**Miniature pneumatic two-finger parallel gripper**

**Who needs it and why**
- Machine builders fit it into small assembly and test machines, often several in a row.
- They need a light gripper that centres small parts and bolts to their existing plates.

**Performance**
- Stroke 3 mm for each jaw, both moving together about a fixed centre.
- Summed grip at 6 bar: 31 N closing, at least 24 N when gripping outwards.
- One stroke in 0.03 s (100 mm/s).
- Workpiece 0.14 kg, held by friction.
- Fingers up to 25 mm long and 20 g each.
- Repeatability 0.02 mm.

**Size and mass**
- At most 45 mm along the jaws' travel, 20 mm deep and 40 mm high, in every jaw position, without fingers, fittings or switches.
- At most 70 g.

**Supply and environment**
- Filtered air, 2 to 8 bar, from the host's 5/2 valve. Exhaust throttles can be added there.
- Clean, dry cells; IP30.
- Two million cycles between services. Changing seals must not disturb the jaws' alignment.

**Must fit**
- Base: two M3 screws 18 mm apart and an 8 mm centring spigot (H7 fit).
- Both broad sides: two M3 threads 10 mm apart with 4 mm centring sleeves, and clearance for two M3 through-screws 20.6 mm apart.
- Air: two M3 fittings with 3 mm studs, both on one narrow side.
- Fingers: one M3 screw each, located across a 10 mm width.
- Two inductive switches with 4 mm barrels, to report open and closed.

**Business**
- 2,000 a year.
- Works cost at most €110, for a selling price near €250.

# The design

## What 31 N asks of the air

I allow 5 N for seal drag and a 40% loss in the drive. Both are estimates to be tested. If the jaws move as far as the piston, the thrust needed is 31 / 0.6 + 5 = 57 N. At 0.6 MPa that takes 95 mm², an 11 mm bore.

The worst load is at 8 bar: (76 − 5) × 0.6 = 42.6 N, or about 21 N on each jaw, at the tip of a 25 mm finger. The tip is 29.3 mm above the side roller track, so each jaw's guide sees 21 × 29.3 = 615 N mm.

For the workpiece, two faces at 15.5 N and a friction coefficient of 0.1 hold 3.1 N, against a weight of 1.4 N.

## Two long jaws in a short body

| Choice | Taken | Alternative | Why the alternative loses |
|---|---|---|---|
| Jaw layout | Two 26 mm bars side by side, passing each other | Two short jaws in line | In a 26 mm body each has only 10 mm of guide. A 45 mm body gives 19.5 mm, but 19 mm more body at about 1.7 g/mm adds some 32 g and breaks the 70 g limit |
| Guide | Crossed rollers | Plain slides | The finger's moment loads a 26 mm slide with 1.1 times the grip at each end; at a friction of 0.15 that costs a third of the force. Slides also need play |
| Drive | One piston and a double wedge | Two opposed pistons with racks and a pinion | Two 6.6 mm bores would fit, but they double the seals and add gear backlash to the centring. Cost decides |
| Cylinder | Round | Oval | An oval gives more area, but needs a shaped bore and a special seal. A round 11 mm bore is enough and takes a stock O-ring. Cost decides |
| Preload | Graded rollers | Adjustable gib | A gib adds a ground strip and set screws to each unit. Cost decides |

## The wedge that closes and opens

The rod carries a web with an oblique rib on each face. The ribs cross like an X, and each runs in a slot in one jaw. They drive both ways, so the gripper also grips outwards.

The slope is 45 degrees, which makes piston and jaw travel both 3 mm. A slope of 30 degrees to the piston axis would raise the grip but need 5.2 mm of piston travel. The added length buys force that the 11 mm bore already gives.

Ribs are 2.685 mm wide in 2.7 mm slots. At 8 bar each flank carries 38 × √2 = 54 N on about 3.4 mm², or 16 MPa. The ribs' crests bear on the slot floors with 0.01 mm of play and stop the wedge from twisting.

A bronze bush 5.2 mm long guides the rod directly under the wedge. Rod and bore differ by 0.01 mm. This fit sets the centre of the grip.

## Keeping the jaws upright

Each jaw has one roller track against its wall. Two tracks, 4 mm apart in height, lie between the jaws and resist rolling over.

The 1.5 mm rollers are 0.001 mm larger than their tracks. There are eight in each side track and eight between the jaws, 24 in all. The outer rollers of a side track are 16.8 mm apart. If they took the whole moment alone, each end would carry 615 / 16.8 = 37 N upright, which is 52 N on a roller that bears at 45 degrees. With sharing, preload and the wedge's upward push I estimate up to 40 N and about 1,450 MPa on one roller, to be tested. This calls for hardened, ground raceways.

Side cages travel at half their jaw's speed. They are 23.6 mm long, which leaves 0.15 mm to a retainer plate at each end of the stroke. Their end pockets are empty, so no roller leaves the housing.

Each finger post is 10 mm wide but joins its own jaw over only 4.8 mm, because it overhangs the other jaw. Bending there is 21 × 25 / 9.6 mm³ = 55 MPa. Trebled by the sharp corner it is 165 MPa, against about 400 MPa that this steel bears in fatigue.

## A cylinder 10.9 mm deep

The bore holds 3.3 mm of sealing flange, 3 mm of stroke and 4.6 mm of piston. The piston stops on the bore's floor and on the flange. A foot and a hub keep both air inlets open at the stops.

At 100 mm/s the piston sweeps 9.5 cm³/s. Through a 1 mm duct that is 12 m/s, so the duct should not limit the stroke.

The cylinder block is aluminium. Its 4.7 cm³ would weigh about 24 g more in steel and take the gripper past 70 g.

At 8 bar the air pushes the flange, round the rod, with 0.8 × 104 = 84 N. Two M2 screws share it, at 20 MPa each. Two dowels, placed unevenly, locate the blocks one way round only.

## Pieces at 2,000 a year

| Piece | Material | Process and what it asks |
|---|---|---|
| Guide housing, jaws | 16MnCr5 | Milled soft, case-hardened, ground, blackened; grooves have reliefs for the wheel's corner |
| Wedge with rod | 16MnCr5 | Turned, milled, case-hardened, ground |
| Cylinder block | Aluminium 7075-T6 | Milled, hard anodised |
| Piston | Aluminium 6061-T6 | Turned, anodised |
| Rod bush | Phosphor bronze | Turned; seat and bore in one chucking |
| Sealing flange | Brass C360 | Turned; both seal seats in one chucking |
| Roller retainers | Steel DC01 | Laser-cut; no press tool |
| Target sleeve | 11SMnPb30 | Turned, blackened |
| Sensor clamp | PA6-GF30 | Injection moulded without slides |
| Label | PET film | Die-cut |

Bought parts are the rollers in acetal cage strip, NBR seals, dowels, washers and screws.

## Hoses, switches and mounting

Both M3 ports are on one narrow face, set diagonally and 10.5 mm apart. The gripper itself has no cable.

The clamp on the opposite face holds two 4 mm switches. "Open" looks at a jaw's end screw and "closed" at the other jaw's tail, each from 0.3 mm. The sleeved screw on that tail is a spare target. No switch may be set to it there, since the tail would strike the switch.

The side threads sit 1.4 mm off centre. Centred threads would cut into a body screw's hole and a dowel's hole.

## Assembly and seal changes

1. Press the bush into the housing and hone its bore back to 4.00 mm.
2. Join the jaws, wedge and centre cages, and lower them into the channel.
3. Spread the channel by 0.02 mm and push in the side cages from the ends.
4. Fit the retainers, washers and end screws.
5. Fit the flange with its seals, then the piston and its screw.
6. Fit the cylinder block from the base, then the clamp and label.

For service, first shut off the supply, then let out by hand the air that the check valve, not yet in the model, holds in the cylinder, or the jaws and block stay under pressure. The block, piston, flange and all seals then come off from the base. The roller guide stays together.

## Check against the brief

| Target | Verdict |
|---|---|
| Stroke 3 mm a jaw, centred | Met: 3 mm, both driven by one wedge |
| Grip 31 N closing, 24 N outwards | To be tested; estimates are 31 N and (50 − 5) × 0.6 = 27 N |
| Stroke in 0.03 s | To be tested |
| Workpiece 0.14 kg | To be tested at 6 bar; at 31 N of grip, friction holds 3.1 N against 1.4 N at rest. Missed at 2 bar, where (19 − 5) × 0.6 = 8.4 N of grip holds only 0.8 N: by the same estimates this workpiece needs at least 3 bar when gripped closing and 3.5 bar when gripped outwards. Open: the buyer must be asked to accept those pressures, or to fit fingers with more friction |
| Fingers 25 mm, 20 g | Strength met at the post (165 of 400 MPa); roller load to be tested. Heavier fingers may need exhaust throttles, also to be tested |
| Repeatability 0.02 mm | To be tested; at full stroke the rod's play alone lets the wedge sway 0.01 × 15.8 / 5.2 = 0.03 mm, so a closer fit or a longer bush must be worked out first |
| 45 × 20 × 40 mm | Met: 39.7 × 18 × 35 mm, jaws closed, over screw heads |
| 70 g | Met: about 60 g |
| 2 to 8 bar | To be tested at 2 bar, where opening thrust is 16.5 N against 5 N of drag. Met at 8 bar in the block's 1.1 mm floor: 0.75 × 0.8 × (5.5 / 1.1)² = 15 MPa, against about 160 MPa in fatigue, which hard anodising may halve |
| IP30 | Met: no gap past the jaws admits a 2.5 mm probe; the widest, a side track's mouth, is 2.2 mm |
| Two million cycles | To be tested |
| Seal change | Met within the guide, which is not disturbed. Not shown for a gripper held by its base: the dowels' 0.02 mm of play can shift the housing on refitting, and needs a closer fit |
| Mounting, ports, fingers | Met: pitches 18, 10 and 20.6 mm, recess 8 mm, sleeve seats 4 mm, M3 ports, posts 10 mm; over a base plate that runs past the port face, the lower fitting may be at most 7 mm across |
| Switches | Both fit, but barrels longer than about 18 mm reach past the base, so a plate there must leave room for them; switching points to be tested |
| €110 works cost | Not costed, which must be done before release; the round cylinder, single piston, graded rollers and untooled retainers serve it |

Trade-offs I accept, the first only with its valve and the fourth only once mended:
- The wedge does not lock, so the grip is lost when air is vented, and the falling workpiece could hurt someone. Before release, a double pilot-operated check valve with a hand vent for each line must be added in the two hoses, close to the ports, and tested for how long it holds a 0.14 kg workpiece gripped either way, with its effect on the 0.03 s stroke and on the cost worked out. The model still lacks this valve and its hand vents.
- The channel has no wiper, which limits the gripper to clean cells.
- Rollers, jaws and housing are a matched set.
- Walls are thin: 1.1 mm between a jaw's slot and its outer raceway, 0.8 mm beside its end threads, 0.3 mm between the side through-holes and the channel floor, and at most 0.3 mm between the side sleeve seats and the joint face, the label's recess or the next through-hole. The thinnest may harden right through and crack; before release they must be masked from carburising or thickened.
- Gripping outwards at 8 bar, a 25 mm finger may give by about 0.04 mm at its tip, an estimate to be tested.

design.py (build123d, millimetres) builds the pieces and their assembly, and ends with product, the parts list, where each made piece names the folder of its shop programs. Its other words: bodies: what moves as one, the first standing still; joins: how the copies of a body hold; joints: a tree, each at 0 in the pose drawn; stops: copies that meet at the end of a range; couples: gears, screws, belts and cables; order: each copy with the way it comes from, and how far; show: about six seconds of the product at work; planet: wheels on a carrier; yearly: how many are made in a year; spec: the ratings, loads, sizes and flows of such a product; drives: what moves each axis; tools: tool points with their payload.

FILE: design.py
"""Miniature pneumatic two-finger parallel gripper: wedge-hook drive, jaws on crossed rollers.

Pieces are drawn in the gripper's own frame: X along the jaws' travel (ports at +X), Y toward the
label, Z from the joint between the two blocks toward the posts."""
from math import degrees, radians, sqrt, tan

from build123d import *


# Body
BODY_W, BODY_D = 26, 18
BLOCK_H, HOUSING_H = 13.5, 13.5
BLOCK_CORNER, HOUSING_CORNER, HOUSING_BEVEL = 0.9, 0.5, 1.2
EDGE_BREAK, LEAD_IN = 0.2, 0.3
RAMP_ANGLE = 30  # of the lead-ins that seals and rollers pass
RAMP_L = LEAD_IN / tan(radians(RAMP_ANGLE))
STROKE = 3  # of the piston, and of each jaw
M2, M3 = 2, 3
TAP_DRILL, PITCH = {M2: 1.6, M3: 2.5}, {M2: 0.4, M3: 0.5}
POINT_ANGLE, THREAD_SINK = 140, 0.1  # a blind thread's depth is that of the tap's tip, whose lead is two pitches long
M2_SUNK_HEAD, M3_SUNK_HEAD, M3_HEAD_RIM = 4.5, 6, 0.2

# Cylinder
BORE, ROD_HOLE = 11, 4  # 57 N closing and 50 N opening at 6 bar, before friction
ROD_D, PISTON_D = ROD_HOLE - 0.01, BORE - 0.1
FOOT_D, FOOT_H, SKIRT_H, HUB_H = 6, 0.8, 3.4, 0.4  # the piston's bosses keep both ports open
HUB_D = 7.5  # lands on the flange over the gland's wall, which spares the lip
RING_ID, RING_CORD, RING_ROOT, RING_GROOVE_W = 8, 1.5, 8.35, 1.9  # O-ring 8 x 1.5, squeezed 12% and greased
SOCKET_DEPTH, PISTON_SCREW_L, PISTON_SCREW_SUNK = 2, 5, 0.2  # threadlocker seals the screw's seat and the rod's end
PISTON_H, RING_Z = FOOT_H + SKIRT_H + HUB_H, FOOT_H + SKIRT_H / 2

# Rod bush: pressed through the housing's floor, it guides the rod close under the wedge and so sets the grip's centre
BUSH_SEAT, BUSH_PRESS, BUSH_L, COLLAR_D, COLLAR_T = 6, 0.02, 4.7, 7, 0.5

# Sealing flange: it only carries the two seals; the bush's collar shuts its gland
QUAD_ID, QUAD_CORD, GLAND_D, GLAND_W = 3.68, 1.78, 7.15, 2.1  # four-lobed ring AS568-007, squeezed 11% and greased
STATIC_ID, STATIC_CORD, STATIC_ROOT, STATIC_GROOVE_W = 10.5, 1, 10.6, 1.3  # O-ring 10.5 x 1, squeezed 20%
FLANGE_SEAT, FLANGE_PLAY, RIM_H = 12.2, 0.05, 2.3  # the seat is deeper by the play, so that the two blocks close on each other
NOSE_D, LIP_T, ROD_CLEARANCE = 9, 0.7, 4.2
RELIEF_BORE, RELIEF_BORE_DEPTH = BORE + 2 * LEAD_IN, 3.8  # the opening duct ends here, where the piston seal passes clear of its edge
FLANGE_DEPTH, GLAND_DEPTH = RIM_H + FLANGE_PLAY, COLLAR_T + GLAND_W
FLANGE_T = GLAND_DEPTH + LIP_T
BORE_DEPTH = FLANGE_T + STROKE + PISTON_H

# Air ports: M3 for push-in fittings with 3 mm studs, as (Y, Z) on the +X face
CLOSE_PORT, OPEN_PORT = (4.4, -10), (-2.9, -2.5)
PORT_THREAD, PORT_DEPTH = 4.5, 5.3
DUCTS, DUCT_D, DUCT_DEPTH = [(3.9, -10.3), (-2.7, -3.15)], 1, 10.5  # from the +X face

# Fastening of the two blocks: a diagonal pair of screws, and two dowels that fit one way round only
BODY_SCREW_AT, BODY_SCREW_L, BODY_SCREW_GRIP = (-6.9, 6.5), 12, 2.1
BODY_SCREW_THREAD, BODY_SCREW_DRILL = 3.6, 4.2
M2_CLEARANCE, M2_COUNTERBORE = 2.2, 4
DOWELS, DOWEL_D, DOWEL_L, DOWEL_OUT = [(3, 7.3), (-2.5, -7.3)], 2, 5, 2
DOWEL_PRESS, DOWEL_SLIP = DOWEL_D - 0.01, DOWEL_D + 0.02  # reamed: tight in the block, sliding in the housing
DOWEL_PILOT, DOWEL_ROOM, REAMER_ROOM = 1.8, 0.5, 0.5
BODY_SCREW_Z, DOWEL_IN = BODY_SCREW_GRIP - BODY_SCREW_L, DOWEL_L - DOWEL_OUT

# Base mounting: 2 x M3, 18 apart, and a centring recess 8 H7
BASE_PITCH, BASE_THREAD, BASE_DRILL, CENTRING_D, CENTRING_DEPTH = 18, 5.5, 6.5, 8, 1.5

# Side mounting: two through holes for M3, and on each face 2 x M3 with seats for 4 mm centring sleeves
MOUNT_Z, THROUGH_PITCH, THROUGH_D, THROUGH_SINK = 2.3, 20.6, 3.2, 3.4
SIDE_THREADS_X, SLEEVE_SEAT_D = (-3.6, 6.4), 4
SLEEVE_SEAT_DEPTH, SIDE_THREAD, SIDE_DRILL = 1, 4.5, 5.3

# Guide: one roller track between each jaw and its wall, and two between the jaws, which keep them from rolling over
CHANNEL_W, CHANNEL_R, FLOOR_Z = 11.6, 1, 4.2
GAP = 0.4  # between the jaws, and between jaw and wall
JAW_T = (CHANNEL_W - 3 * GAP) / 2
JAW_Y = (GAP + JAW_T) / 2
JAW_Z = 5
TRACK_Y = GAP + JAW_T
TRACK_Z, CENTRE_TRACKS_Z = 9.2, (6.7, 10.7)  # the side track lies between the centre ones and preloads both
ROLLER_D, ROLLER_L, ROLLER_PITCH = 1.5, 1.4, 2.4
PRELOAD = 0.001  # the rollers are graded so much larger than their track, about 10 N on each
VEE = (ROLLER_D - PRELOAD) / sqrt(2)  # from the middle of a track to the root of its groove
RELIEF_W, RELIEF_DEPTH = 0.4, 1.1  # clears the grinding wheel's corner
TRACK_MOUTH = 2.2  # lead-in at the ends of the side tracks

# Cages: lengths of stock acetal strip, whose pockets hold each roller captive at its angle
CAGE_T, CAGE_W, CAGE_BAR, POCKET_PLAY = 0.3, 3.6, 1.4, 0.06
SIDE_POCKETS, SIDE_CAGE_X = 10, STROKE / 4  # both end pockets are empty, so that no roller leaves the housing
CENTRE_POCKETS, CENTRE_CAGE_X = 3, 5.95  # between wedge and retainer; the pocket next to the wedge is empty
SIDE_CAGE_TRIM = 0.2  # off each end, so that the cage stays clear of the retainers at both ends of the stroke

# Posts: one M3 each for a finger, which locates on the 10 mm width
POST_X, POST_T, POST_W, POST_H = 9.25, 3.5, 10, 8
POST_CORNER, POST_TIP, FINGER_HOLE_Z, FINGER_SINK = 0.4, 0.3, 17.5, 3.4

# Wedge hook: ribs and slots are ground on both flanks, and the ribs' crests bear on the slots' floors against twist
WEDGE_ANGLE = 45  # a rising piston draws the jaws together
HEAD_L, HEAD_H, WEB_T, HOOK_W, HEAD_CORNER, CREST_EDGE = 4.4, 4.4, 4.2, 6.8, 0.3, 0.2
SLOT_W, SLOT_START, SLOT_END = 2.7, -5.5, 6.1  # wide enough for a grinding wheel; its ends, from the wedge's middle
RIB_PLAY, CREST_PLAY = 0.015, 0.01
WEB_PLAY, END_PLAY, POCKET_R = 0.15, 0.2, 1.1  # the web touches nothing
HEAD_Z = 7  # with the jaws open
ROD_THREAD, ROD_DRILL = 4, 4.6
RIB_W, SLOT_FLOOR = SLOT_W - RIB_PLAY, HOOK_W / 2 + CREST_PLAY
ROD_END = PISTON_H - SOCKET_DEPTH - BORE_DEPTH - HEAD_Z
POCKET_L, POCKET_TOP = HEAD_L + STROKE + 2 * END_PLAY, HEAD_Z + HEAD_H / 2 + STROKE + END_PLAY

# Roller retainers: a plate let into each end of a jaw shuts its three grooves; the lip above keeps it from turning.
# It ends at the washer's lower rim, above the "open" switch.
LIP_Z = 12.8
RETAINER_T, RETAINER_PLAY, RETAINER_R = 0.3, 0.05, 0.3
WASHER_D, WASHER_T, END_SCREW_Y, END_SCREW_Z = 4, 0.35, 2.9, 8.2
END_SCREW_L, END_THREAD, END_DRILL = 3, 3.6, 4.2
SLEEVE_D, SLEEVE_L = 3.5, 3

# Sensor clamp: two seats for the user's 4 mm inductive switches, 0.2 shallower than their barrels.
# "Open" is set 0.3 under the steel head of the near jaw's end screw, "closed" 0.3 under the far jaw's tail.
# The sleeved screw is a spare target: moved to the near jaw, it reaches that switch at the closed end.
CLAMP_T, CLAMP_W, CLAMP_L, CLAMP_Z, CLAMP_CORNER = 7, 15, 7.8, -2.4, 0.8
SEAT_W, SEAT_R, SEAT_DEPTH, SEAT_PITCH = 4.1, 2, 3.8, 7.2  # as close as the screw between the barrels allows
CLAMP_WINDOW_L, CLAMP_WINDOW_DEPTH = 3.8, 3.3  # the rib between the seats is left out round the screw
CLAMP_RECESS, CLAMP_SCREW_SUNK = 6.2, 0.6
CLAMP_HOLE, CLAMP_SCREW_L, CLAMP_THREAD, CLAMP_DRILL = 3.2, 10, 5.2, 6
DRAFT = 0.6  # the moulded clamp's sides lean in

# Label
RECESS_L, RECESS_W, LABEL_Z, LABEL_MARGIN = 18, 7, 7.9, 0.2
RECESS_DEPTH, LABEL_T = 0.25, 0.2

UP = (Align.CENTER, Align.CENTER, Align.MIN)
DOWN = (Align.CENTER, Align.CENTER, Align.MAX)
PORT_FACE = Plane.YZ.offset(BODY_W / 2)
SENSOR_FACE = Plane((-BODY_W / 2, 0, 0), x_dir=(0, -1, 0), z_dir=(-1, 0, 0))
LABEL_FACE = Plane((0, BODY_D / 2, 0), x_dir=(-1, 0, 0), z_dir=(0, 1, 0))
BACK_FACE = Plane.XZ.offset(BODY_D / 2)
BASE_FACE = Plane((0, 0, -BLOCK_H), x_dir=(1, 0, 0), z_dir=(0, 0, -1))
UNDERSIDE = Plane((0, 0, 0), x_dir=(1, 0, 0), z_dir=(0, 0, -1))
TAIL_END = PORT_FACE.location * Pos(END_SCREW_Y, END_SCREW_Z)
POST_END = SENSOR_FACE.location * Pos(-END_SCREW_Y, END_SCREW_Z)


def diagonal(x, y):
    return [(x, y), (-x, -y)]


def point_length(d):
    return d / 2 / tan(radians(POINT_ANGLE / 2))


def drilled(d, depth):
    """A blind hole with its drill point, from z = 0 down."""
    with BuildPart() as hole:
        with BuildSketch(Plane.XZ):
            Polygon((0, 0), (0, -depth - point_length(d)), (d / 2, -depth), (d / 2, 0), align=None)
        revolve(axis=Axis.Z)
    return hole.part


def tapped(size, thread, depth):
    """A blind tapped hole with a countersunk mouth, from z = 0 down."""
    r, core = size / 2, TAP_DRILL[size] / 2
    with BuildPart() as hole:
        with BuildSketch(Plane.XZ):
            Polygon((0, 0), (0, -depth - point_length(2 * core)), (core, -depth), (core, -thread),
                    (r, -thread), (r, -THREAD_SINK), (r + THREAD_SINK, 0), align=None)
        revolve(axis=Axis.Z)
    return hole.part


def reamed(d, depth):
    """A blind dowel hole with a countersunk mouth, from z = 0 down."""
    with BuildPart() as hole:
        add(drilled(DOWEL_PILOT, depth + REAMER_ROOM))
        Cylinder(d / 2, depth, align=DOWN)
        Cone(d / 2, d / 2 + THREAD_SINK, THREAD_SINK, align=DOWN)
    return hole.part


def ramp(mouth):
    """A conical lead-in, from its mouth at z = 0 down to a little more than LEAD_IN narrower a side."""
    with BuildPart() as cone:
        Cone(mouth / 2 - 1.5 * LEAD_IN, mouth / 2, 1.5 * RAMP_L, align=DOWN)
    return cone.part


def cage_pockets(count):
    """Neighbours lie at right angles to each other."""
    return [Pos(X=(k - (count - 1) / 2) * ROLLER_PITCH) * Rot(X=45 if k % 2 else -45) for k in range(count)]


def track_section():
    """The room of one roller track: two 90 degree grooves with a relief in each root."""
    with BuildSketch() as section:
        RegularPolygon(VEE, 4)
        Rectangle(2 * RELIEF_DEPTH, RELIEF_W)
    return section.sketch


def make_cylinder_block():
    with BuildPart() as block:
        Box(BODY_W, BODY_D, BLOCK_H, align=DOWN)
        chamfer(block.edges().filter_by(Axis.Z), BLOCK_CORNER)
        chamfer(block.edges().filter_by(Plane.XY), EDGE_BREAK)
        # Bore, its relief and the flange's seat, with a lead-in for each seal
        Cylinder(BORE / 2, BORE_DEPTH, align=DOWN, mode=Mode.SUBTRACT)
        Cylinder(RELIEF_BORE / 2, RELIEF_BORE_DEPTH, align=DOWN, mode=Mode.SUBTRACT)
        Cylinder(FLANGE_SEAT / 2, FLANGE_DEPTH, align=DOWN, mode=Mode.SUBTRACT)
        add(ramp(FLANGE_SEAT + 2 * LEAD_IN), mode=Mode.SUBTRACT)
        with Locations((0, 0, -RELIEF_BORE_DEPTH)):
            add(ramp(RELIEF_BORE), mode=Mode.SUBTRACT)
        # Ports and ducts
        with Locations(*[PORT_FACE * Pos(at) for at in (CLOSE_PORT, OPEN_PORT)]):
            CounterSinkHole(M3 / 2, M3 / 2 + THREAD_SINK, PORT_THREAD, 90)
            Hole(TAP_DRILL[M3] / 2, PORT_DEPTH)
        with Locations(*[PORT_FACE * Pos(at) for at in DUCTS]):
            add(drilled(DUCT_D, DUCT_DEPTH), mode=Mode.SUBTRACT)
        with Locations(SENSOR_FACE * Pos(0, CLAMP_Z)):
            CounterSinkHole(M3 / 2, M3 / 2 + THREAD_SINK, CLAMP_THREAD, 90)
            Hole(TAP_DRILL[M3] / 2, CLAMP_DRILL)
        # Body screws and dowels
        with Locations(*diagonal(*BODY_SCREW_AT)):
            Hole(M2_CLEARANCE / 2)
            with Locations((0, 0, BODY_SCREW_Z)):
                Cylinder(M2_COUNTERBORE / 2, BLOCK_H, align=DOWN, mode=Mode.SUBTRACT)
        with Locations(*DOWELS):
            add(reamed(DOWEL_PRESS, DOWEL_IN), mode=Mode.SUBTRACT)
        # Base mounting
        with Locations(BASE_FACE):
            Hole(CENTRING_D / 2, CENTRING_DEPTH)
            Cone(CENTRING_D / 2 - 0.1, CENTRING_D / 2 + LEAD_IN, LEAD_IN + 0.1, align=DOWN, mode=Mode.SUBTRACT)
            with GridLocations(BASE_PITCH, 0, 2, 1):
                add(tapped(M3, BASE_THREAD, BASE_DRILL), mode=Mode.SUBTRACT)
    return block.part


def make_guide_housing():
    with BuildPart() as housing:
        Box(BODY_W, BODY_D, HOUSING_H, align=UP)
        chamfer(housing.edges().filter_by(Axis.Z), HOUSING_CORNER)
        chamfer(housing.edges().filter_by(Plane.XY), EDGE_BREAK)
        with BuildSketch(Plane.YZ):
            # Bevels, channel with its lead-in, and the two raceways
            with Locations((-BODY_D / 2, HOUSING_H), (BODY_D / 2, HOUSING_H)):
                RegularPolygon(HOUSING_BEVEL, 4)
            with Locations((0, FLOOR_Z)):
                RectangleRounded(CHANNEL_W, HOUSING_H, CHANNEL_R, align=(Align.CENTER, Align.MIN))
            with Locations((-CHANNEL_W / 2, HOUSING_H), (CHANNEL_W / 2, HOUSING_H)):
                RegularPolygon(LEAD_IN, 4)
            with Locations((-TRACK_Y, TRACK_Z), (TRACK_Y, TRACK_Z)):
                add(track_section())
        extrude(amount=BODY_W, both=True, mode=Mode.SUBTRACT)
        with Locations(*[face * Pos(y, TRACK_Z) for face in (PORT_FACE, SENSOR_FACE) for y in (-TRACK_Y, TRACK_Y)]):
            add(ramp(TRACK_MOUTH), mode=Mode.SUBTRACT)
        # Rod bush's seat, body screws and dowels
        with Locations(UNDERSIDE):
            CounterSinkHole(BUSH_SEAT / 2, BUSH_SEAT / 2 + EDGE_BREAK, HOUSING_H, 90)
        with Locations(*[Pos(at) * UNDERSIDE.location for at in diagonal(*BODY_SCREW_AT)]):
            add(tapped(M2, BODY_SCREW_THREAD, BODY_SCREW_DRILL), mode=Mode.SUBTRACT)
        with Locations(*[Pos(at) * UNDERSIDE.location for at in DOWELS]):
            add(reamed(DOWEL_SLIP, DOWEL_OUT + DOWEL_ROOM), mode=Mode.SUBTRACT)
        # Side mounting; the back repeats the front, turned half round
        with Locations(LABEL_FACE * Pos(0, MOUNT_Z), BACK_FACE * Pos(0, MOUNT_Z)):
            with GridLocations(THROUGH_PITCH, 0, 2, 1):
                CounterSinkHole(THROUGH_D / 2, THROUGH_SINK / 2, BODY_D / 2, 90)
        with Locations(*[face * Pos(-x, MOUNT_Z) for face in (LABEL_FACE, BACK_FACE) for x in SIDE_THREADS_X]):
            Hole(SLEEVE_SEAT_D / 2, SLEEVE_SEAT_DEPTH)
            add(tapped(M3, SIDE_THREAD, SIDE_DRILL), mode=Mode.SUBTRACT)
        with BuildSketch(LABEL_FACE):
            with Locations((0, LABEL_Z)):
                SlotOverall(RECESS_L, RECESS_W)
        extrude(amount=-RECESS_DEPTH, mode=Mode.SUBTRACT)
    return housing.part


def make_jaw():
    """The jaw on the label side, where it stands when open; the other is the same piece turned half round."""
    inner_flank = Plane.XZ.offset(-GAP / 2)
    with BuildPart() as jaw:
        # Post, which overhangs the other jaw
        with Locations((-POST_X, 0, HOUSING_H)):
            Box(POST_T, POST_W, POST_H, align=UP)
        chamfer(jaw.edges().filter_by(Axis.Z), POST_CORNER)
        chamfer(jaw.edges().group_by(Axis.Z)[-1], POST_TIP)
        with Locations((0, GAP / 2, HOUSING_H)):
            Box(BODY_W, POST_W, GAP, align=(Align.CENTER, Align.MAX, Align.MIN), mode=Mode.SUBTRACT)
        for side in (-1, 1):
            with Locations(Plane((-POST_X + side * POST_T / 2, 0, FINGER_HOLE_Z), z_dir=(side, 0, 0))):
                CounterSinkHole(M3 / 2, FINGER_SINK / 2, POST_T, 90)
        # Bar with two raceways in its inner flank and one in its outer
        with BuildSketch(Plane.YZ):
            with Locations((JAW_Y, JAW_Z)):
                Rectangle(JAW_T, HOUSING_H - JAW_Z, align=(Align.CENTER, Align.MIN))
            with Locations(*[(0, z) for z in CENTRE_TRACKS_Z], (TRACK_Y, TRACK_Z)):
                add(track_section(), mode=Mode.SUBTRACT)
        extrude(amount=BODY_W / 2, both=True)
        top_edges = jaw.edges().filter_by(Axis.Y).filter_by_position(Axis.Z, HOUSING_H, HOUSING_H).sort_by(Axis.X)
        chamfer([top_edges[0], top_edges[-1]], LEAD_IN)
        # Pocket for the wedge's web, and the oblique slot for its rib
        with BuildSketch(inner_flank):
            with Locations((-STROKE / 2, POCKET_TOP)):
                RectangleRounded(POCKET_L, POCKET_TOP, POCKET_R, align=(Align.CENTER, Align.MAX))
        extrude(amount=-(WEB_T / 2 + WEB_PLAY - GAP / 2), mode=Mode.SUBTRACT)
        with BuildSketch(inner_flank):
            with Locations(Pos(0, HEAD_Z) * Rot(Z=90 + WEDGE_ANGLE) * Pos((SLOT_START + SLOT_END) / 2, 0)):
                SlotCenterToCenter(SLOT_END - SLOT_START, SLOT_W)
        extrude(amount=-(SLOT_FLOOR - GAP / 2), mode=Mode.SUBTRACT)
        # At each end: the retainer's step, its thread, and the side track's lead-in
        with Locations((-BODY_W / 2, 0, LIP_Z), (BODY_W / 2, 0, LIP_Z)):
            Box(2 * RETAINER_T, BODY_D, LIP_Z, align=DOWN, mode=Mode.SUBTRACT)
        with Locations(*[end * Pos(Z=-RETAINER_T) for end in (POST_END, TAIL_END)]):
            add(tapped(M2, END_THREAD, END_DRILL), mode=Mode.SUBTRACT)
        with Locations(PORT_FACE * Pos(TRACK_Y, TRACK_Z, -RETAINER_T), SENSOR_FACE * Pos(-TRACK_Y, TRACK_Z, -RETAINER_T)):
            add(ramp(TRACK_MOUTH), mode=Mode.SUBTRACT)
    return jaw.part


def head_outline():
    with BuildSketch() as outline:
        Rectangle(HEAD_L, HEAD_H)
        chamfer(outline.vertices().group_by(Axis.Y)[-1], HEAD_CORNER)
    return outline.sketch


def rib_outline(side):
    with BuildSketch() as outline:
        add(head_outline())
        Rectangle(2 * HEAD_L, RIB_W, rotation=90 + side * WEDGE_ANGLE, mode=Mode.INTERSECT)
    return outline.sketch


def make_wedge():
    """Piston rod with a web, which has one oblique rib on each face; the origin is the middle of the web."""
    with BuildPart() as wedge:
        with Locations((0, 0, -HEAD_H / 2)):
            Cylinder(ROD_D / 2, -ROD_END - HEAD_H / 2 - RAMP_L, align=DOWN)
        with Locations((0, 0, ROD_END)):
            Cone(ROD_D / 2 - LEAD_IN, ROD_D / 2, RAMP_L, align=UP)
        with Locations(Pos(Z=ROD_END) * UNDERSIDE.location):
            add(drilled(TAP_DRILL[M2], ROD_DRILL), mode=Mode.SUBTRACT)
            Hole(M2 / 2, ROD_THREAD)
        with BuildSketch(Plane.XZ):
            add(head_outline())
        extrude(amount=WEB_T / 2, both=True)
        for side in (-1, 1):
            with BuildSketch(Plane.XZ):
                add(rib_outline(side))
            extrude(amount=-side * HOOK_W / 2)
        faces = wedge.faces().sort_by(Axis.Y)
        chamfer(faces[0].edges() + faces[-1].edges(), CREST_EDGE)
    return wedge.part


def make_piston():
    with BuildPart() as piston:
        with Locations((0, 0, FOOT_H)):
            Cylinder(PISTON_D / 2, SKIRT_H, align=UP)
        chamfer(piston.edges().filter_by(GeomType.CIRCLE), EDGE_BREAK)
        Cylinder(FOOT_D / 2, FOOT_H, align=UP)
        with Locations((0, 0, PISTON_H)):
            Cylinder(HUB_D / 2, HUB_H, align=DOWN)
        with BuildSketch(Plane.XZ):
            with Locations((RING_ROOT / 2, RING_Z)):
                Rectangle(RING_CORD, RING_GROOVE_W, align=(Align.MIN, Align.CENTER))
        revolve(axis=Axis.Z, mode=Mode.SUBTRACT)
        with Locations((0, 0, PISTON_H)):
            CounterSinkHole(ROD_HOLE / 2, ROD_HOLE / 2 + EDGE_BREAK, SOCKET_DEPTH, 90)
        with Locations(UNDERSIDE):
            CounterSinkHole(M2_CLEARANCE / 2, M2_SUNK_HEAD / 2 + PISTON_SCREW_SUNK, PISTON_H, 90)
    return piston.part


def make_rod_bush():
    """Its collar lies under z = 0, the housing's joint face."""
    with BuildPart() as bush:
        Cylinder((BUSH_SEAT + BUSH_PRESS) / 2, BUSH_L, align=UP)
        chamfer(bush.edges().sort_by(Axis.Z)[-1], LEAD_IN)
        Cylinder(COLLAR_D / 2, COLLAR_T, align=DOWN)
        with Locations((0, 0, BUSH_L)):
            CounterSinkHole(ROD_HOLE / 2, ROD_HOLE / 2 + EDGE_BREAK / 2, BUSH_L + COLLAR_T, 90)
    return bush.part


def make_sealing_flange():
    """Shuts the bore, with the static seal round its rim and the rod seal in an open gland; the piston stops on its nose."""
    with BuildPart() as flange:
        Cylinder((FLANGE_SEAT - FLANGE_PLAY) / 2, RIM_H, align=DOWN)
        chamfer(flange.edges().filter_by(GeomType.CIRCLE), EDGE_BREAK / 2)
        Cylinder(NOSE_D / 2, FLANGE_T, align=DOWN)
        with BuildSketch(Plane.XZ):
            with Locations((STATIC_ROOT / 2, -RIM_H / 2)):
                Rectangle(STATIC_CORD, STATIC_GROOVE_W, align=(Align.MIN, Align.CENTER))
        revolve(axis=Axis.Z, mode=Mode.SUBTRACT)
        Hole(GLAND_D / 2, GLAND_DEPTH)
        add(ramp(GLAND_D + 2 * LEAD_IN), mode=Mode.SUBTRACT)
        Hole(ROD_CLEARANCE / 2)
    return flange.part


def make_target_sleeve():
    with BuildPart() as sleeve:
        Cylinder(SLEEVE_D / 2, SLEEVE_L, align=UP)
        Hole(M2_CLEARANCE / 2)
    return sleeve.part


def retainer_outline():
    """The end of a jaw, about its screw; x toward the wall, y toward the posts."""
    height = WASHER_D / 2 + LIP_Z - END_SCREW_Z - RETAINER_PLAY
    with BuildSketch() as outline:
        with Locations((JAW_Y - END_SCREW_Y, (height - WASHER_D) / 2)):
            RectangleRounded(JAW_T - 2 * RETAINER_PLAY, height, RETAINER_R)
        Circle(M2_CLEARANCE / 2, mode=Mode.SUBTRACT)
    return outline.sketch


def make_roller_retainer():
    with BuildPart() as retainer:
        extrude(retainer_outline(), amount=RETAINER_T / 2, both=True)
    return retainer.part


def make_cage(pockets, trim=0):
    """A strip in the gap, with a square bar in the track; each pocket cups a roller, and the strip's edges lap over its ends."""
    with BuildPart() as cage:
        with BuildSketch(Plane.YZ):
            Rectangle(CAGE_T, CAGE_W)
            Rectangle(CAGE_BAR, CAGE_BAR, rotation=45)
        extrude(amount=pockets * ROLLER_PITCH / 2 - trim, both=True)
        with Locations(*cage_pockets(pockets)):
            Cylinder((ROLLER_D + POCKET_PLAY) / 2, ROLLER_L + POCKET_PLAY, mode=Mode.SUBTRACT)
    return cage.part


def clamp_blank():
    with BuildPart() as blank:
        with BuildSketch():
            Rectangle(CLAMP_W, CLAMP_L)
        extrude(amount=CLAMP_T, taper=DRAFT)
        chamfer(blank.edges().group_by(Axis.Z)[-1].filter_by(Axis.Y), CLAMP_CORNER)
    return blank.part


def clamp_screw_hole():
    r, rim, seat = CLAMP_HOLE / 2, CLAMP_RECESS / 2, CLAMP_T - CLAMP_SCREW_SUNK - M3_HEAD_RIM + (CLAMP_RECESS - M3_SUNK_HEAD) / 2
    with BuildPart() as hole:
        with BuildSketch(Plane.XZ):
            Polygon((0, CLAMP_WINDOW_DEPTH), (r, CLAMP_WINDOW_DEPTH), (r, seat - rim + r), (rim, seat), (rim, CLAMP_T), (0, CLAMP_T), align=None)
        revolve(axis=Axis.Z)
    return hole.part


def make_sensor_clamp():
    """Stands on z = 0, the face against the block; x across the two seats, y along them."""
    with BuildPart() as clamp:
        add(clamp_blank())
        with BuildSketch(Plane.XZ) as seats:
            with GridLocations(SEAT_PITCH, 0, 2, 1):
                Trapezoid(SEAT_W, SEAT_DEPTH, 90 - DRAFT, align=(Align.CENTER, Align.MIN))
            fillet(seats.vertices().group_by(Axis.Y)[-1], SEAT_R)
        extrude(amount=CLAMP_L, both=True, mode=Mode.SUBTRACT)
        with BuildSketch():
            Rectangle(SEAT_PITCH, CLAMP_WINDOW_L)
        extrude(amount=CLAMP_WINDOW_DEPTH, taper=DRAFT, mode=Mode.SUBTRACT)
        add(clamp_screw_hole(), mode=Mode.SUBTRACT)
    return clamp.part


def make_label():
    with BuildPart() as label:
        with BuildSketch():
            SlotOverall(RECESS_L - 2 * LABEL_MARGIN, RECESS_W - 2 * LABEL_MARGIN)
        extrude(amount=LABEL_T)
    return label.part


def make_roller():
    with BuildPart() as roller:
        Cylinder(ROLLER_D / 2, ROLLER_L)
        chamfer(roller.edges().filter_by(GeomType.CIRCLE), 0.1)
    return roller.part


def make_washer():
    with BuildPart() as washer:
        Cylinder(WASHER_D / 2, WASHER_T, align=UP)
        Hole(M2_CLEARANCE / 2)
    return washer.part


def make_cap_screw(length):
    """ISO 4762, M2."""
    head_d, head_h, key = 3.8, 2, 1.5
    with BuildPart() as screw:
        Cylinder(head_d / 2, head_h, align=UP)
        fillet(screw.edges().sort_by(Axis.Z)[-1], 0.3)
        Cylinder(M2 / 2, length, align=DOWN)
        chamfer(screw.edges().sort_by(Axis.Z)[0], 0.2)
        with BuildSketch(Plane.XY.offset(head_h)):
            RegularPolygon(key / 2, 6, major_radius=False)
        extrude(amount=-1.1, mode=Mode.SUBTRACT)
    return screw.part


def make_countersunk_screw(size, length, head, key, rim=0):
    with BuildPart() as screw:
        Cylinder(size / 2, length, align=DOWN)
        chamfer(screw.edges().sort_by(Axis.Z)[0], size / 10)
        with Locations((0, 0, -rim)):
            Cone(size / 2, head / 2, (head - size) / 2, align=DOWN)
        if rim:
            Cylinder(head / 2, rim, align=DOWN)
        with BuildSketch():
            RegularPolygon(key / 2, 6, major_radius=False)
        extrude(amount=-0.4 * size, mode=Mode.SUBTRACT)
    return screw.part


def make_pin(d, length):
    with BuildPart() as pin:
        Cylinder(d / 2, length, align=UP)
        chamfer(pin.edges().filter_by(GeomType.CIRCLE), d / 10)
    return pin.part


def make_o_ring(bore, cord):
    with BuildPart() as ring:
        Torus((bore + cord) / 2, cord / 2)
    return ring.part


def make_rod_seal():
    """Four-lobed ring."""
    lobe = QUAD_CORD / 5
    with BuildPart() as ring:
        with BuildSketch(Plane.XZ):
            with Locations(((QUAD_ID + QUAD_CORD) / 2, 0)):
                Rectangle(QUAD_CORD - lobe, QUAD_CORD - lobe)
                with GridLocations(QUAD_CORD - 2 * lobe, QUAD_CORD - 2 * lobe, 2, 2):
                    Circle(lobe)
        revolve(axis=Axis.Z)
    return ring.part


LYING = Plane((0, 0, BODY_D / 2), x_dir=(0, -1, 0), z_dir=(-1, 0, 0)).location
TURNED = LYING * Rot(Z=180)
JAW_ENDS = [side * end for side in (LYING, TURNED) for end in (POST_END, TAIL_END)]
RETAINERS = [side * Pos(way * (BODY_W - RETAINER_T) / 2, END_SCREW_Y, END_SCREW_Z) * Plane.YZ.location for side in (LYING, TURNED) for way in (-1, 1)]
CLAMP_AT = LYING * (SENSOR_FACE * Pos(0, CLAMP_Z))

# The lower centre cages lie the other way round, so that their rollers cross those above them.
SIDE_CAGES = [side * Pos(SIDE_CAGE_X, TRACK_Y, TRACK_Z) for side in (LYING, TURNED)]
LOWER_CAGES, UPPER_CAGES = [[side * Pos(-CENTRE_CAGE_X, 0, z) * Rot(Z=turn) for side in (LYING, TURNED)] for z, turn in zip(CENTRE_TRACKS_Z, (180, 0))]
SIDE_ROW, CENTRE_ROW = cage_pockets(SIDE_POCKETS)[1:-1], cage_pockets(CENTRE_POCKETS)
ROLLER_PLACES = [cage * pocket for cages, row in ((SIDE_CAGES, SIDE_ROW), (LOWER_CAGES, CENTRE_ROW[1:]), (UPPER_CAGES, CENTRE_ROW[:-1]))
                 for cage in cages for pocket in row]


def point(x, y, z):
    return [round(v, 3) for v in (LYING * Pos(x, y, z)).position]


def copies(name, first, count):
    return [f"{name}-{k}" for k in range(first, first + count)]


def screw_in(screw, rings, way):
    """Assembly steps: the rings go onto the screw, and the screw carries them in."""
    onto = [{"put": [ring], "from": [-v for v in way], "travel": 10} for ring in rings]
    name = f"{screw.lower()} set"
    return [{"group": name, "steps": [{"put": [screw]}, *onto]}, {"put": [f"@{name}"], "from": way, "travel": 10}]


if __name__ == "__main__":
    jaw, retainer, roller = make_jaw(), make_roller_retainer(), make_roller()
    side_cage, centre_cage = make_cage(SIDE_POCKETS, SIDE_CAGE_TRIM), make_cage(CENTRE_POCKETS)
    washer, end_screw = make_washer(), make_cap_screw(END_SCREW_L)
    dowel, body_screw = make_pin(DOWEL_D, DOWEL_L), make_cap_screw(BODY_SCREW_L)
    piston_screw = make_countersunk_screw(M2, PISTON_SCREW_L, M2_SUNK_HEAD, 1.3)
    clamp_screw = make_countersunk_screw(M3, CLAMP_SCREW_L, M3_SUNK_HEAD, 2, M3_HEAD_RIM)
    assembly = Compound(children=[
        LYING * make_guide_housing(),  # Guide housing-1
        LYING * make_cylinder_block(),  # Cylinder block-1
        LYING * jaw,  # Jaw-1
        TURNED * jaw,  # Jaw-2
        LYING * Pos(Z=HEAD_Z) * make_wedge(),  # Wedge-1
        LYING * Pos(Z=-BORE_DEPTH) * make_piston(),  # Piston-1
        LYING * Pos(Z=RING_Z - BORE_DEPTH) * make_o_ring(RING_ID, RING_CORD),  # Piston seal-1
        LYING * Pos(Z=PISTON_SCREW_SUNK - BORE_DEPTH) * Rot(X=180) * piston_screw,  # Piston screw-1
        LYING * make_rod_bush(),  # Rod bush-1
        LYING * make_sealing_flange(),  # Sealing flange-1
        LYING * Pos(Z=GLAND_W / 2 - GLAND_DEPTH) * make_rod_seal(),  # Rod seal-1
        LYING * Pos(Z=-RIM_H / 2) * make_o_ring(STATIC_ID, STATIC_CORD),  # Static seal-1
        *[at * side_cage for at in SIDE_CAGES],  # Side cage
        *[at * centre_cage for at in LOWER_CAGES + UPPER_CAGES],  # Centre cage
        *[at * roller for at in ROLLER_PLACES],  # Roller
        *[at * retainer for at in RETAINERS],  # Roller retainer
        *[at * washer for at in JAW_ENDS],  # Lock washer
        *[at * Pos(Z=WASHER_T) * end_screw for at in JAW_ENDS[:3]],  # End screw
        JAW_ENDS[3] * Pos(Z=WASHER_T) * make_target_sleeve(),  # Target sleeve-1
        JAW_ENDS[3] * Pos(Z=WASHER_T + SLEEVE_L) * make_cap_screw(END_SCREW_L + SLEEVE_L),  # Target screw-1
        *[LYING * Pos(x, y, -DOWEL_IN) * dowel for x, y in DOWELS],  # Dowel
        *[LYING * Pos(x, y, BODY_SCREW_Z) * Rot(X=180) * body_screw for x, y in diagonal(*BODY_SCREW_AT)],  # Body screw
        CLAMP_AT * make_sensor_clamp(),  # Sensor clamp-1
        CLAMP_AT * Pos(Z=CLAMP_T - CLAMP_SCREW_SUNK) * clamp_screw,  # Clamp screw-1
        LYING * (LABEL_FACE * Pos(0, LABEL_Z, -RECESS_DEPTH)) * make_label(),  # Label-1
    ])

# Directions in the product's frame
TO_POSTS, TO_BASE = [-1, 0, 0], [1, 0, 0]
TO_PORTS, TO_SENSORS = [0, -1, 0], [0, 1, 0]
TO_LABEL = [0, 0, 1]
SIDE_ROLLERS, CENTRE_CAGES = len(SIDE_ROW), copies("Centre cage", 1, len(LOWER_CAGES + UPPER_CAGES))
ROLLERS = copies("Roller", 1, len(ROLLER_PLACES))
FRONT_ROLLERS, BACK_ROLLERS, CENTRE_ROLLERS = ROLLERS[:SIDE_ROLLERS], ROLLERS[SIDE_ROLLERS:2 * SIDE_ROLLERS], ROLLERS[2 * SIDE_ROLLERS:]
CARRIERS = ["front cage"] * SIDE_ROLLERS + ["back cage"] * SIDE_ROLLERS + ["frame"] * len(CENTRE_ROLLERS)
CENTRE_DRIVERS = [jaw for jaw in (("sensor-side jaw", "Jaw-1"), ("port-side jaw", "Jaw-2")) for _ in CENTRE_ROW[1:]] * len(CENTRE_TRACKS_Z)  # each rolls on both jaws
CAGE_STRIP = f"crossed-roller cage strip, acetal, with captive graded rollers {ROLLER_D} x {ROLLER_L} at {ROLLER_PITCH} pitch, 62 HRC, cut to length"
WEDGE_RATIO = round(tan(radians(WEDGE_ANGLE)), 3)
ROLL = degrees(2 / ROLLER_D)  # a roller's turn for each mm that it rolls
PISTON_FORCE, GRIP = 57, 31  # N closing at 6 bar; the greased seals take about 5 N and the wedge 40% of the rest, which leaves the sum of both jaws
PRESSURE, MOST_PRESSURE = 6, 8  # bar
MOST_GRIP, FINGER_L = 42, 25  # at the highest pressure, on the longest fingers allowed
STEEL = "case-hardening steel 16MnCr5"

product = {
    "name": "Miniature pneumatic parallel gripper",
    "yearly": 2000,
    "pieces": {
        "Guide housing": {"folder": "guide_housing", "material": STEEL, "finish": "blackened steel"},
        "Cylinder block": {"folder": "cylinder_block", "material": "aluminium 7075-T6", "finish": "#6e6048 anodised aluminium"},
        "Jaw": {"folder": "jaw", "material": STEEL, "finish": "blackened steel"},
        "Wedge": {"folder": "wedge", "material": STEEL, "finish": "steel"},
        "Piston": {"folder": "piston", "material": "aluminium 6061-T6", "finish": "anodised aluminium"},
        "Sealing flange": {"folder": "sealing_flange", "material": "brass C360", "finish": "brass"},
        "Rod bush": {"folder": "rod_bush", "material": "phosphor bronze", "finish": "bronze"},
        "Roller retainer": {"folder": "roller_retainer", "material": "steel DC01", "finish": "blackened steel"},
        "Target sleeve": {"folder": "target_sleeve", "material": "free-cutting steel 11SMnPb30", "finish": "blackened steel"},
        "Sensor clamp": {"folder": "sensor_clamp", "material": "PA6-GF30", "finish": "black plastic"},
        "Label": {"folder": "label", "material": "PET", "finish": "#1f3166 plastic"},
        "Side cage": {"bought": CAGE_STRIP, "material": "acetal (POM)", "finish": "black plastic", "grams": 0.04},
        "Centre cage": {"bought": CAGE_STRIP, "material": "acetal (POM)", "finish": "black plastic", "grams": 0.012},
        "Roller": {"bought": CAGE_STRIP, "material": "bearing steel 100Cr6", "finish": "steel", "grams": 0.02},
        "Lock washer": {"bought": f"serrated safety washer {M2_CLEARANCE} x {WASHER_D} x {WASHER_T}", "material": "steel C45", "finish": "zinc steel", "grams": 0.02},
        "End screw": {"bought": f"ISO4762 M2x{END_SCREW_L}", "material": "bolt steel 23MnB4", "finish": "nickel-plated steel"},
        "Target screw": {"bought": f"ISO4762 M2x{END_SCREW_L + SLEEVE_L}", "material": "bolt steel 23MnB4", "finish": "nickel-plated steel"},
        "Body screw": {"bought": f"ISO4762 M2x{BODY_SCREW_L}"},
        "Piston screw": {"bought": f"ISO10642 M2x{PISTON_SCREW_L}"},
        "Clamp screw": {"bought": f"countersunk screw DIN 7991 M3x{CLAMP_SCREW_L}", "material": "stainless steel 304", "finish": "stainless steel", "grams": 0.6,
                        "threads": [{"male": True, "d": M3, "pitch": PITCH[M3], "from": [0, 0, -1.7], "to": [0, 0, -CLAMP_SCREW_L]}]},
        "Dowel": {"bought": f"ISO2338 {DOWEL_D}x{DOWEL_L}"},
        "Piston seal": {"bought": f"ORING {RING_ID}x{RING_CORD}", "material": "rubber NBR"},
        "Static seal": {"bought": f"ORING {STATIC_ID}x{STATIC_CORD}", "material": "rubber NBR"},
        "Rod seal": {"bought": f"four-lobed X-ring seal {QUAD_ID} x {QUAD_CORD}, NBR 70", "material": "rubber NBR", "finish": "black rubber", "grams": 0.05},
    },
    # The centre cages stay where they are, between the wedge and the retainers, and are counted with the frame
    "bodies": {
        "frame": ["Guide housing-1"],
        "piston": ["Wedge-1", "Piston-1", "Piston seal-1", "Piston screw-1"],
        "sensor-side jaw": ["Jaw-1", *copies("Roller retainer", 1, 2), *copies("Lock washer", 1, 2), "End screw-1", "End screw-2"],
        "port-side jaw": ["Jaw-2", *copies("Roller retainer", 3, 2), *copies("Lock washer", 3, 2), "End screw-3", "Target sleeve-1", "Target screw-1"],
        "front cage": ["Side cage-1"],
        "back cage": ["Side cage-2"],
        **{name.lower(): [name] for name in ROLLERS},
    },
    "joins": [
        ["Rod bush-1", "Guide housing-1", "press"],
        *[[name, "Cylinder block-1", "press"] for name in copies("Dowel", 1, len(DOWELS))],
        ["Label-1", "Guide housing-1", "glue"],  # self-adhesive
    ],
    "joints": [
        {"name": "piston", "type": "slide", "on": "frame", "moves": "piston", "at": point(0, 0, 0), "axis": TO_POSTS, "range": [0, STROKE]},
        {"name": "sensor-side jaw", "type": "slide", "on": "frame", "moves": "sensor-side jaw", "at": point(0, JAW_Y, TRACK_Z), "axis": TO_PORTS, "range": [0, STROKE]},
        {"name": "port-side jaw", "type": "slide", "on": "frame", "moves": "port-side jaw", "at": point(0, -JAW_Y, TRACK_Z), "axis": TO_SENSORS, "range": [0, STROKE]},
        {"name": "front cage", "type": "slide", "on": "frame", "moves": "front cage", "at": point(0, TRACK_Y, TRACK_Z), "axis": TO_PORTS, "range": [0, STROKE / 2]},
        {"name": "back cage", "type": "slide", "on": "frame", "moves": "back cage", "at": point(0, -TRACK_Y, TRACK_Z), "axis": TO_SENSORS, "range": [0, STROKE / 2]},
        *[{"name": name.lower(), "type": "hinge", "on": carrier, "moves": name.lower(), "at": at.position, "axis": at.z_axis.direction}
          for name, carrier, at in zip(ROLLERS, CARRIERS, ROLLER_PLACES)],
    ],
    # The side cages travel at half their jaw's speed; between the two jaws the rollers turn on the spot.
    "couples": [
        {"follows": "sensor-side jaw", "drive": "piston", "ratio": WEDGE_RATIO, "between": ["Jaw-1", "Wedge-1"]},
        {"follows": "port-side jaw", "drive": "piston", "ratio": WEDGE_RATIO, "between": ["Jaw-2", "Wedge-1"]},
        {"follows": "front cage", "drive": "sensor-side jaw", "ratio": 0.5, "between": [FRONT_ROLLERS[0], "Jaw-1"], "friction": True, "planet": True},
        {"follows": "back cage", "drive": "port-side jaw", "ratio": 0.5, "between": [BACK_ROLLERS[0], "Jaw-2"], "friction": True, "planet": True},
        *[{"follows": name.lower(), "drive": jaw_side, "ratio": ROLL / 2, "between": [name, "Guide housing-1"], "friction": True, "planet": True}
          for jaw_side, row in (("sensor-side jaw", FRONT_ROLLERS), ("port-side jaw", BACK_ROLLERS)) for name in row],
        *[{"follows": name.lower(), "drive": jaw_side, "ratio": -ROLL, "between": [name, jaw_copy], "friction": True}
          for name, (jaw_side, jaw_copy) in zip(CENTRE_ROLLERS, CENTRE_DRIVERS)],
    ],
    "stops": [
        {"joint": "piston", "at": 0, "between": ["Piston-1", "Cylinder block-1"]},
        {"joint": "piston", "at": STROKE, "between": ["Piston-1", "Sealing flange-1"]},
    ],
    # No electrics. Air at 2 to 8 bar comes from the host's 5/2 valve; rated is the piston's force at 6 bar, peak at 8.
    "drives": [{"joint": "piston", "by": ["Cylinder block-1", "Piston-1"], "rated": PISTON_FORCE, "peak": PISTON_FORCE * MOST_PRESSURE / PRESSURE, "speed": 100, "brake": False}],
    "tools": [{"on": "Jaw-1", "at": point(-POST_X + POST_T / 2, 0, FINGER_HOLE_Z), "payload_kg": 0.14}],
    # Seals, bore, bush, wedge and raceways get lithium grease, and every screw threadlocker.
    # The wedge rests on the bush and carries the jaws, set flush with the housing's ends, while the side cages go in;
    # a spreader opens the channel by 0.02 for them, so that no roller skids.
    # The piston, flange and all seals come off from the base, with the matched guide left together.
    "order": [
        {"put": ["Guide housing-1"]},
        {"put": ["Rod bush-1"], "from": TO_BASE, "travel": 8},
        {"group": "jaw pair", "steps": [
            {"put": ["Jaw-2"]},
            {"put": ["Wedge-1"], "from": TO_LABEL, "travel": 12},
            *[{"put": [cage, *CENTRE_ROLLERS[2 * k:2 * k + 2]], "from": TO_LABEL, "travel": 12} for k, cage in enumerate(CENTRE_CAGES)],
            {"put": ["Jaw-1"], "from": TO_LABEL, "travel": 15},
        ]},
        {"put": ["@jaw pair"], "from": TO_POSTS, "travel": 25},
        {"put": ["Side cage-1", *FRONT_ROLLERS], "from": TO_PORTS, "travel": 28},
        {"put": ["Side cage-2", *BACK_ROLLERS], "from": TO_SENSORS, "travel": 28},
        *screw_in("End screw-1", ["Lock washer-1", "Roller retainer-1"], TO_SENSORS),
        *screw_in("End screw-2", ["Lock washer-2", "Roller retainer-2"], TO_PORTS),
        *screw_in("End screw-3", ["Lock washer-3", "Roller retainer-3"], TO_PORTS),
        *screw_in("Target screw-1", ["Target sleeve-1", "Lock washer-4", "Roller retainer-4"], TO_SENSORS),
        {"group": "flange set", "steps": [
            {"put": ["Sealing flange-1"]},
            {"put": ["Rod seal-1"], "from": TO_POSTS, "travel": 5},
            {"put": ["Static seal-1"], "from": TO_POSTS, "travel": 5},
        ]},
        {"put": ["@flange set"], "from": TO_BASE, "travel": 12},
        {"group": "piston set", "steps": [{"put": ["Piston-1"]}, {"put": ["Piston seal-1"], "from": TO_BASE, "travel": 6}]},
        {"put": ["@piston set"], "from": TO_BASE, "travel": 8},
        {"put": ["Piston screw-1"], "from": TO_BASE, "travel": 10},
        {"group": "block set", "steps": [{"put": ["Cylinder block-1"]}, {"put": copies("Dowel", 1, len(DOWELS)), "from": TO_POSTS, "travel": 6}]},
        {"put": ["@block set"], "from": TO_BASE, "travel": 16},
        {"put": ["Body screw-1", "Body screw-2"], "from": TO_BASE, "travel": 20},
        {"put": ["Sensor clamp-1"], "from": TO_SENSORS, "travel": 8},
        {"put": ["Clamp screw-1"], "from": TO_SENSORS, "travel": 14},
        {"put": ["Label-1"], "from": TO_LABEL, "travel": 5},
    ],
    "show": [
        {"move": {"piston": STROKE}, "seconds": 1.2},
        {"move": {"piston": STROKE}, "seconds": 0.6},
        {"move": {"piston": 0}, "seconds": 1.2},
        {"move": {"piston": STROKE}, "seconds": 0.8},
        {"move": {"piston": STROKE}, "seconds": 0.6},
        {"move": {"piston": 0}, "seconds": 0.8},
    ],
    "spec": {
        "grams": 60,
        "size": [BLOCK_H + HOUSING_H + POST_H, None, BODY_D],
        "ip": 30,
        "mates": [["Cylinder block-1", "M3"], ["Guide housing-1", "M3"], ["Jaw-1", "M3"], ["Jaw-2", "M3"]],
        "work": [{"drive": "piston", "by": "fluid", "out": side, "travel": STROKE, "newtons": GRIP / 2, "rated": PISTON_FORCE}
                 for side in ("sensor-side jaw", "port-side jaw")],
        "loads": [
            {"on": "Jaw-1", "newtons": MOST_GRIP / 2, "way": TO_SENSORS, "at": point(-POST_X + POST_T / 2, 0, HOUSING_H + FINGER_L)},
            {"on": "Jaw-2", "newtons": MOST_GRIP / 2, "way": TO_PORTS, "at": point(POST_X - POST_T / 2, 0, HOUSING_H + FINGER_L)},
            {"in": "Cylinder block-1", "bar": MOST_PRESSURE},
        ],
        "flows": [
            {"of": "air", "bar": MOST_PRESSURE, "in": point(BODY_W / 2 - 1, *CLOSE_PORT), "out": point(0, -4.5, FOOT_H / 2 - BORE_DEPTH), "bore": 0.8},
            {"of": "air", "bar": MOST_PRESSURE, "in": point(BODY_W / 2 - 1, *OPEN_PORT), "out": point(0, 4.5, -FLANGE_T - STROKE / 2), "bore": 0.8},
        ],
    },
}
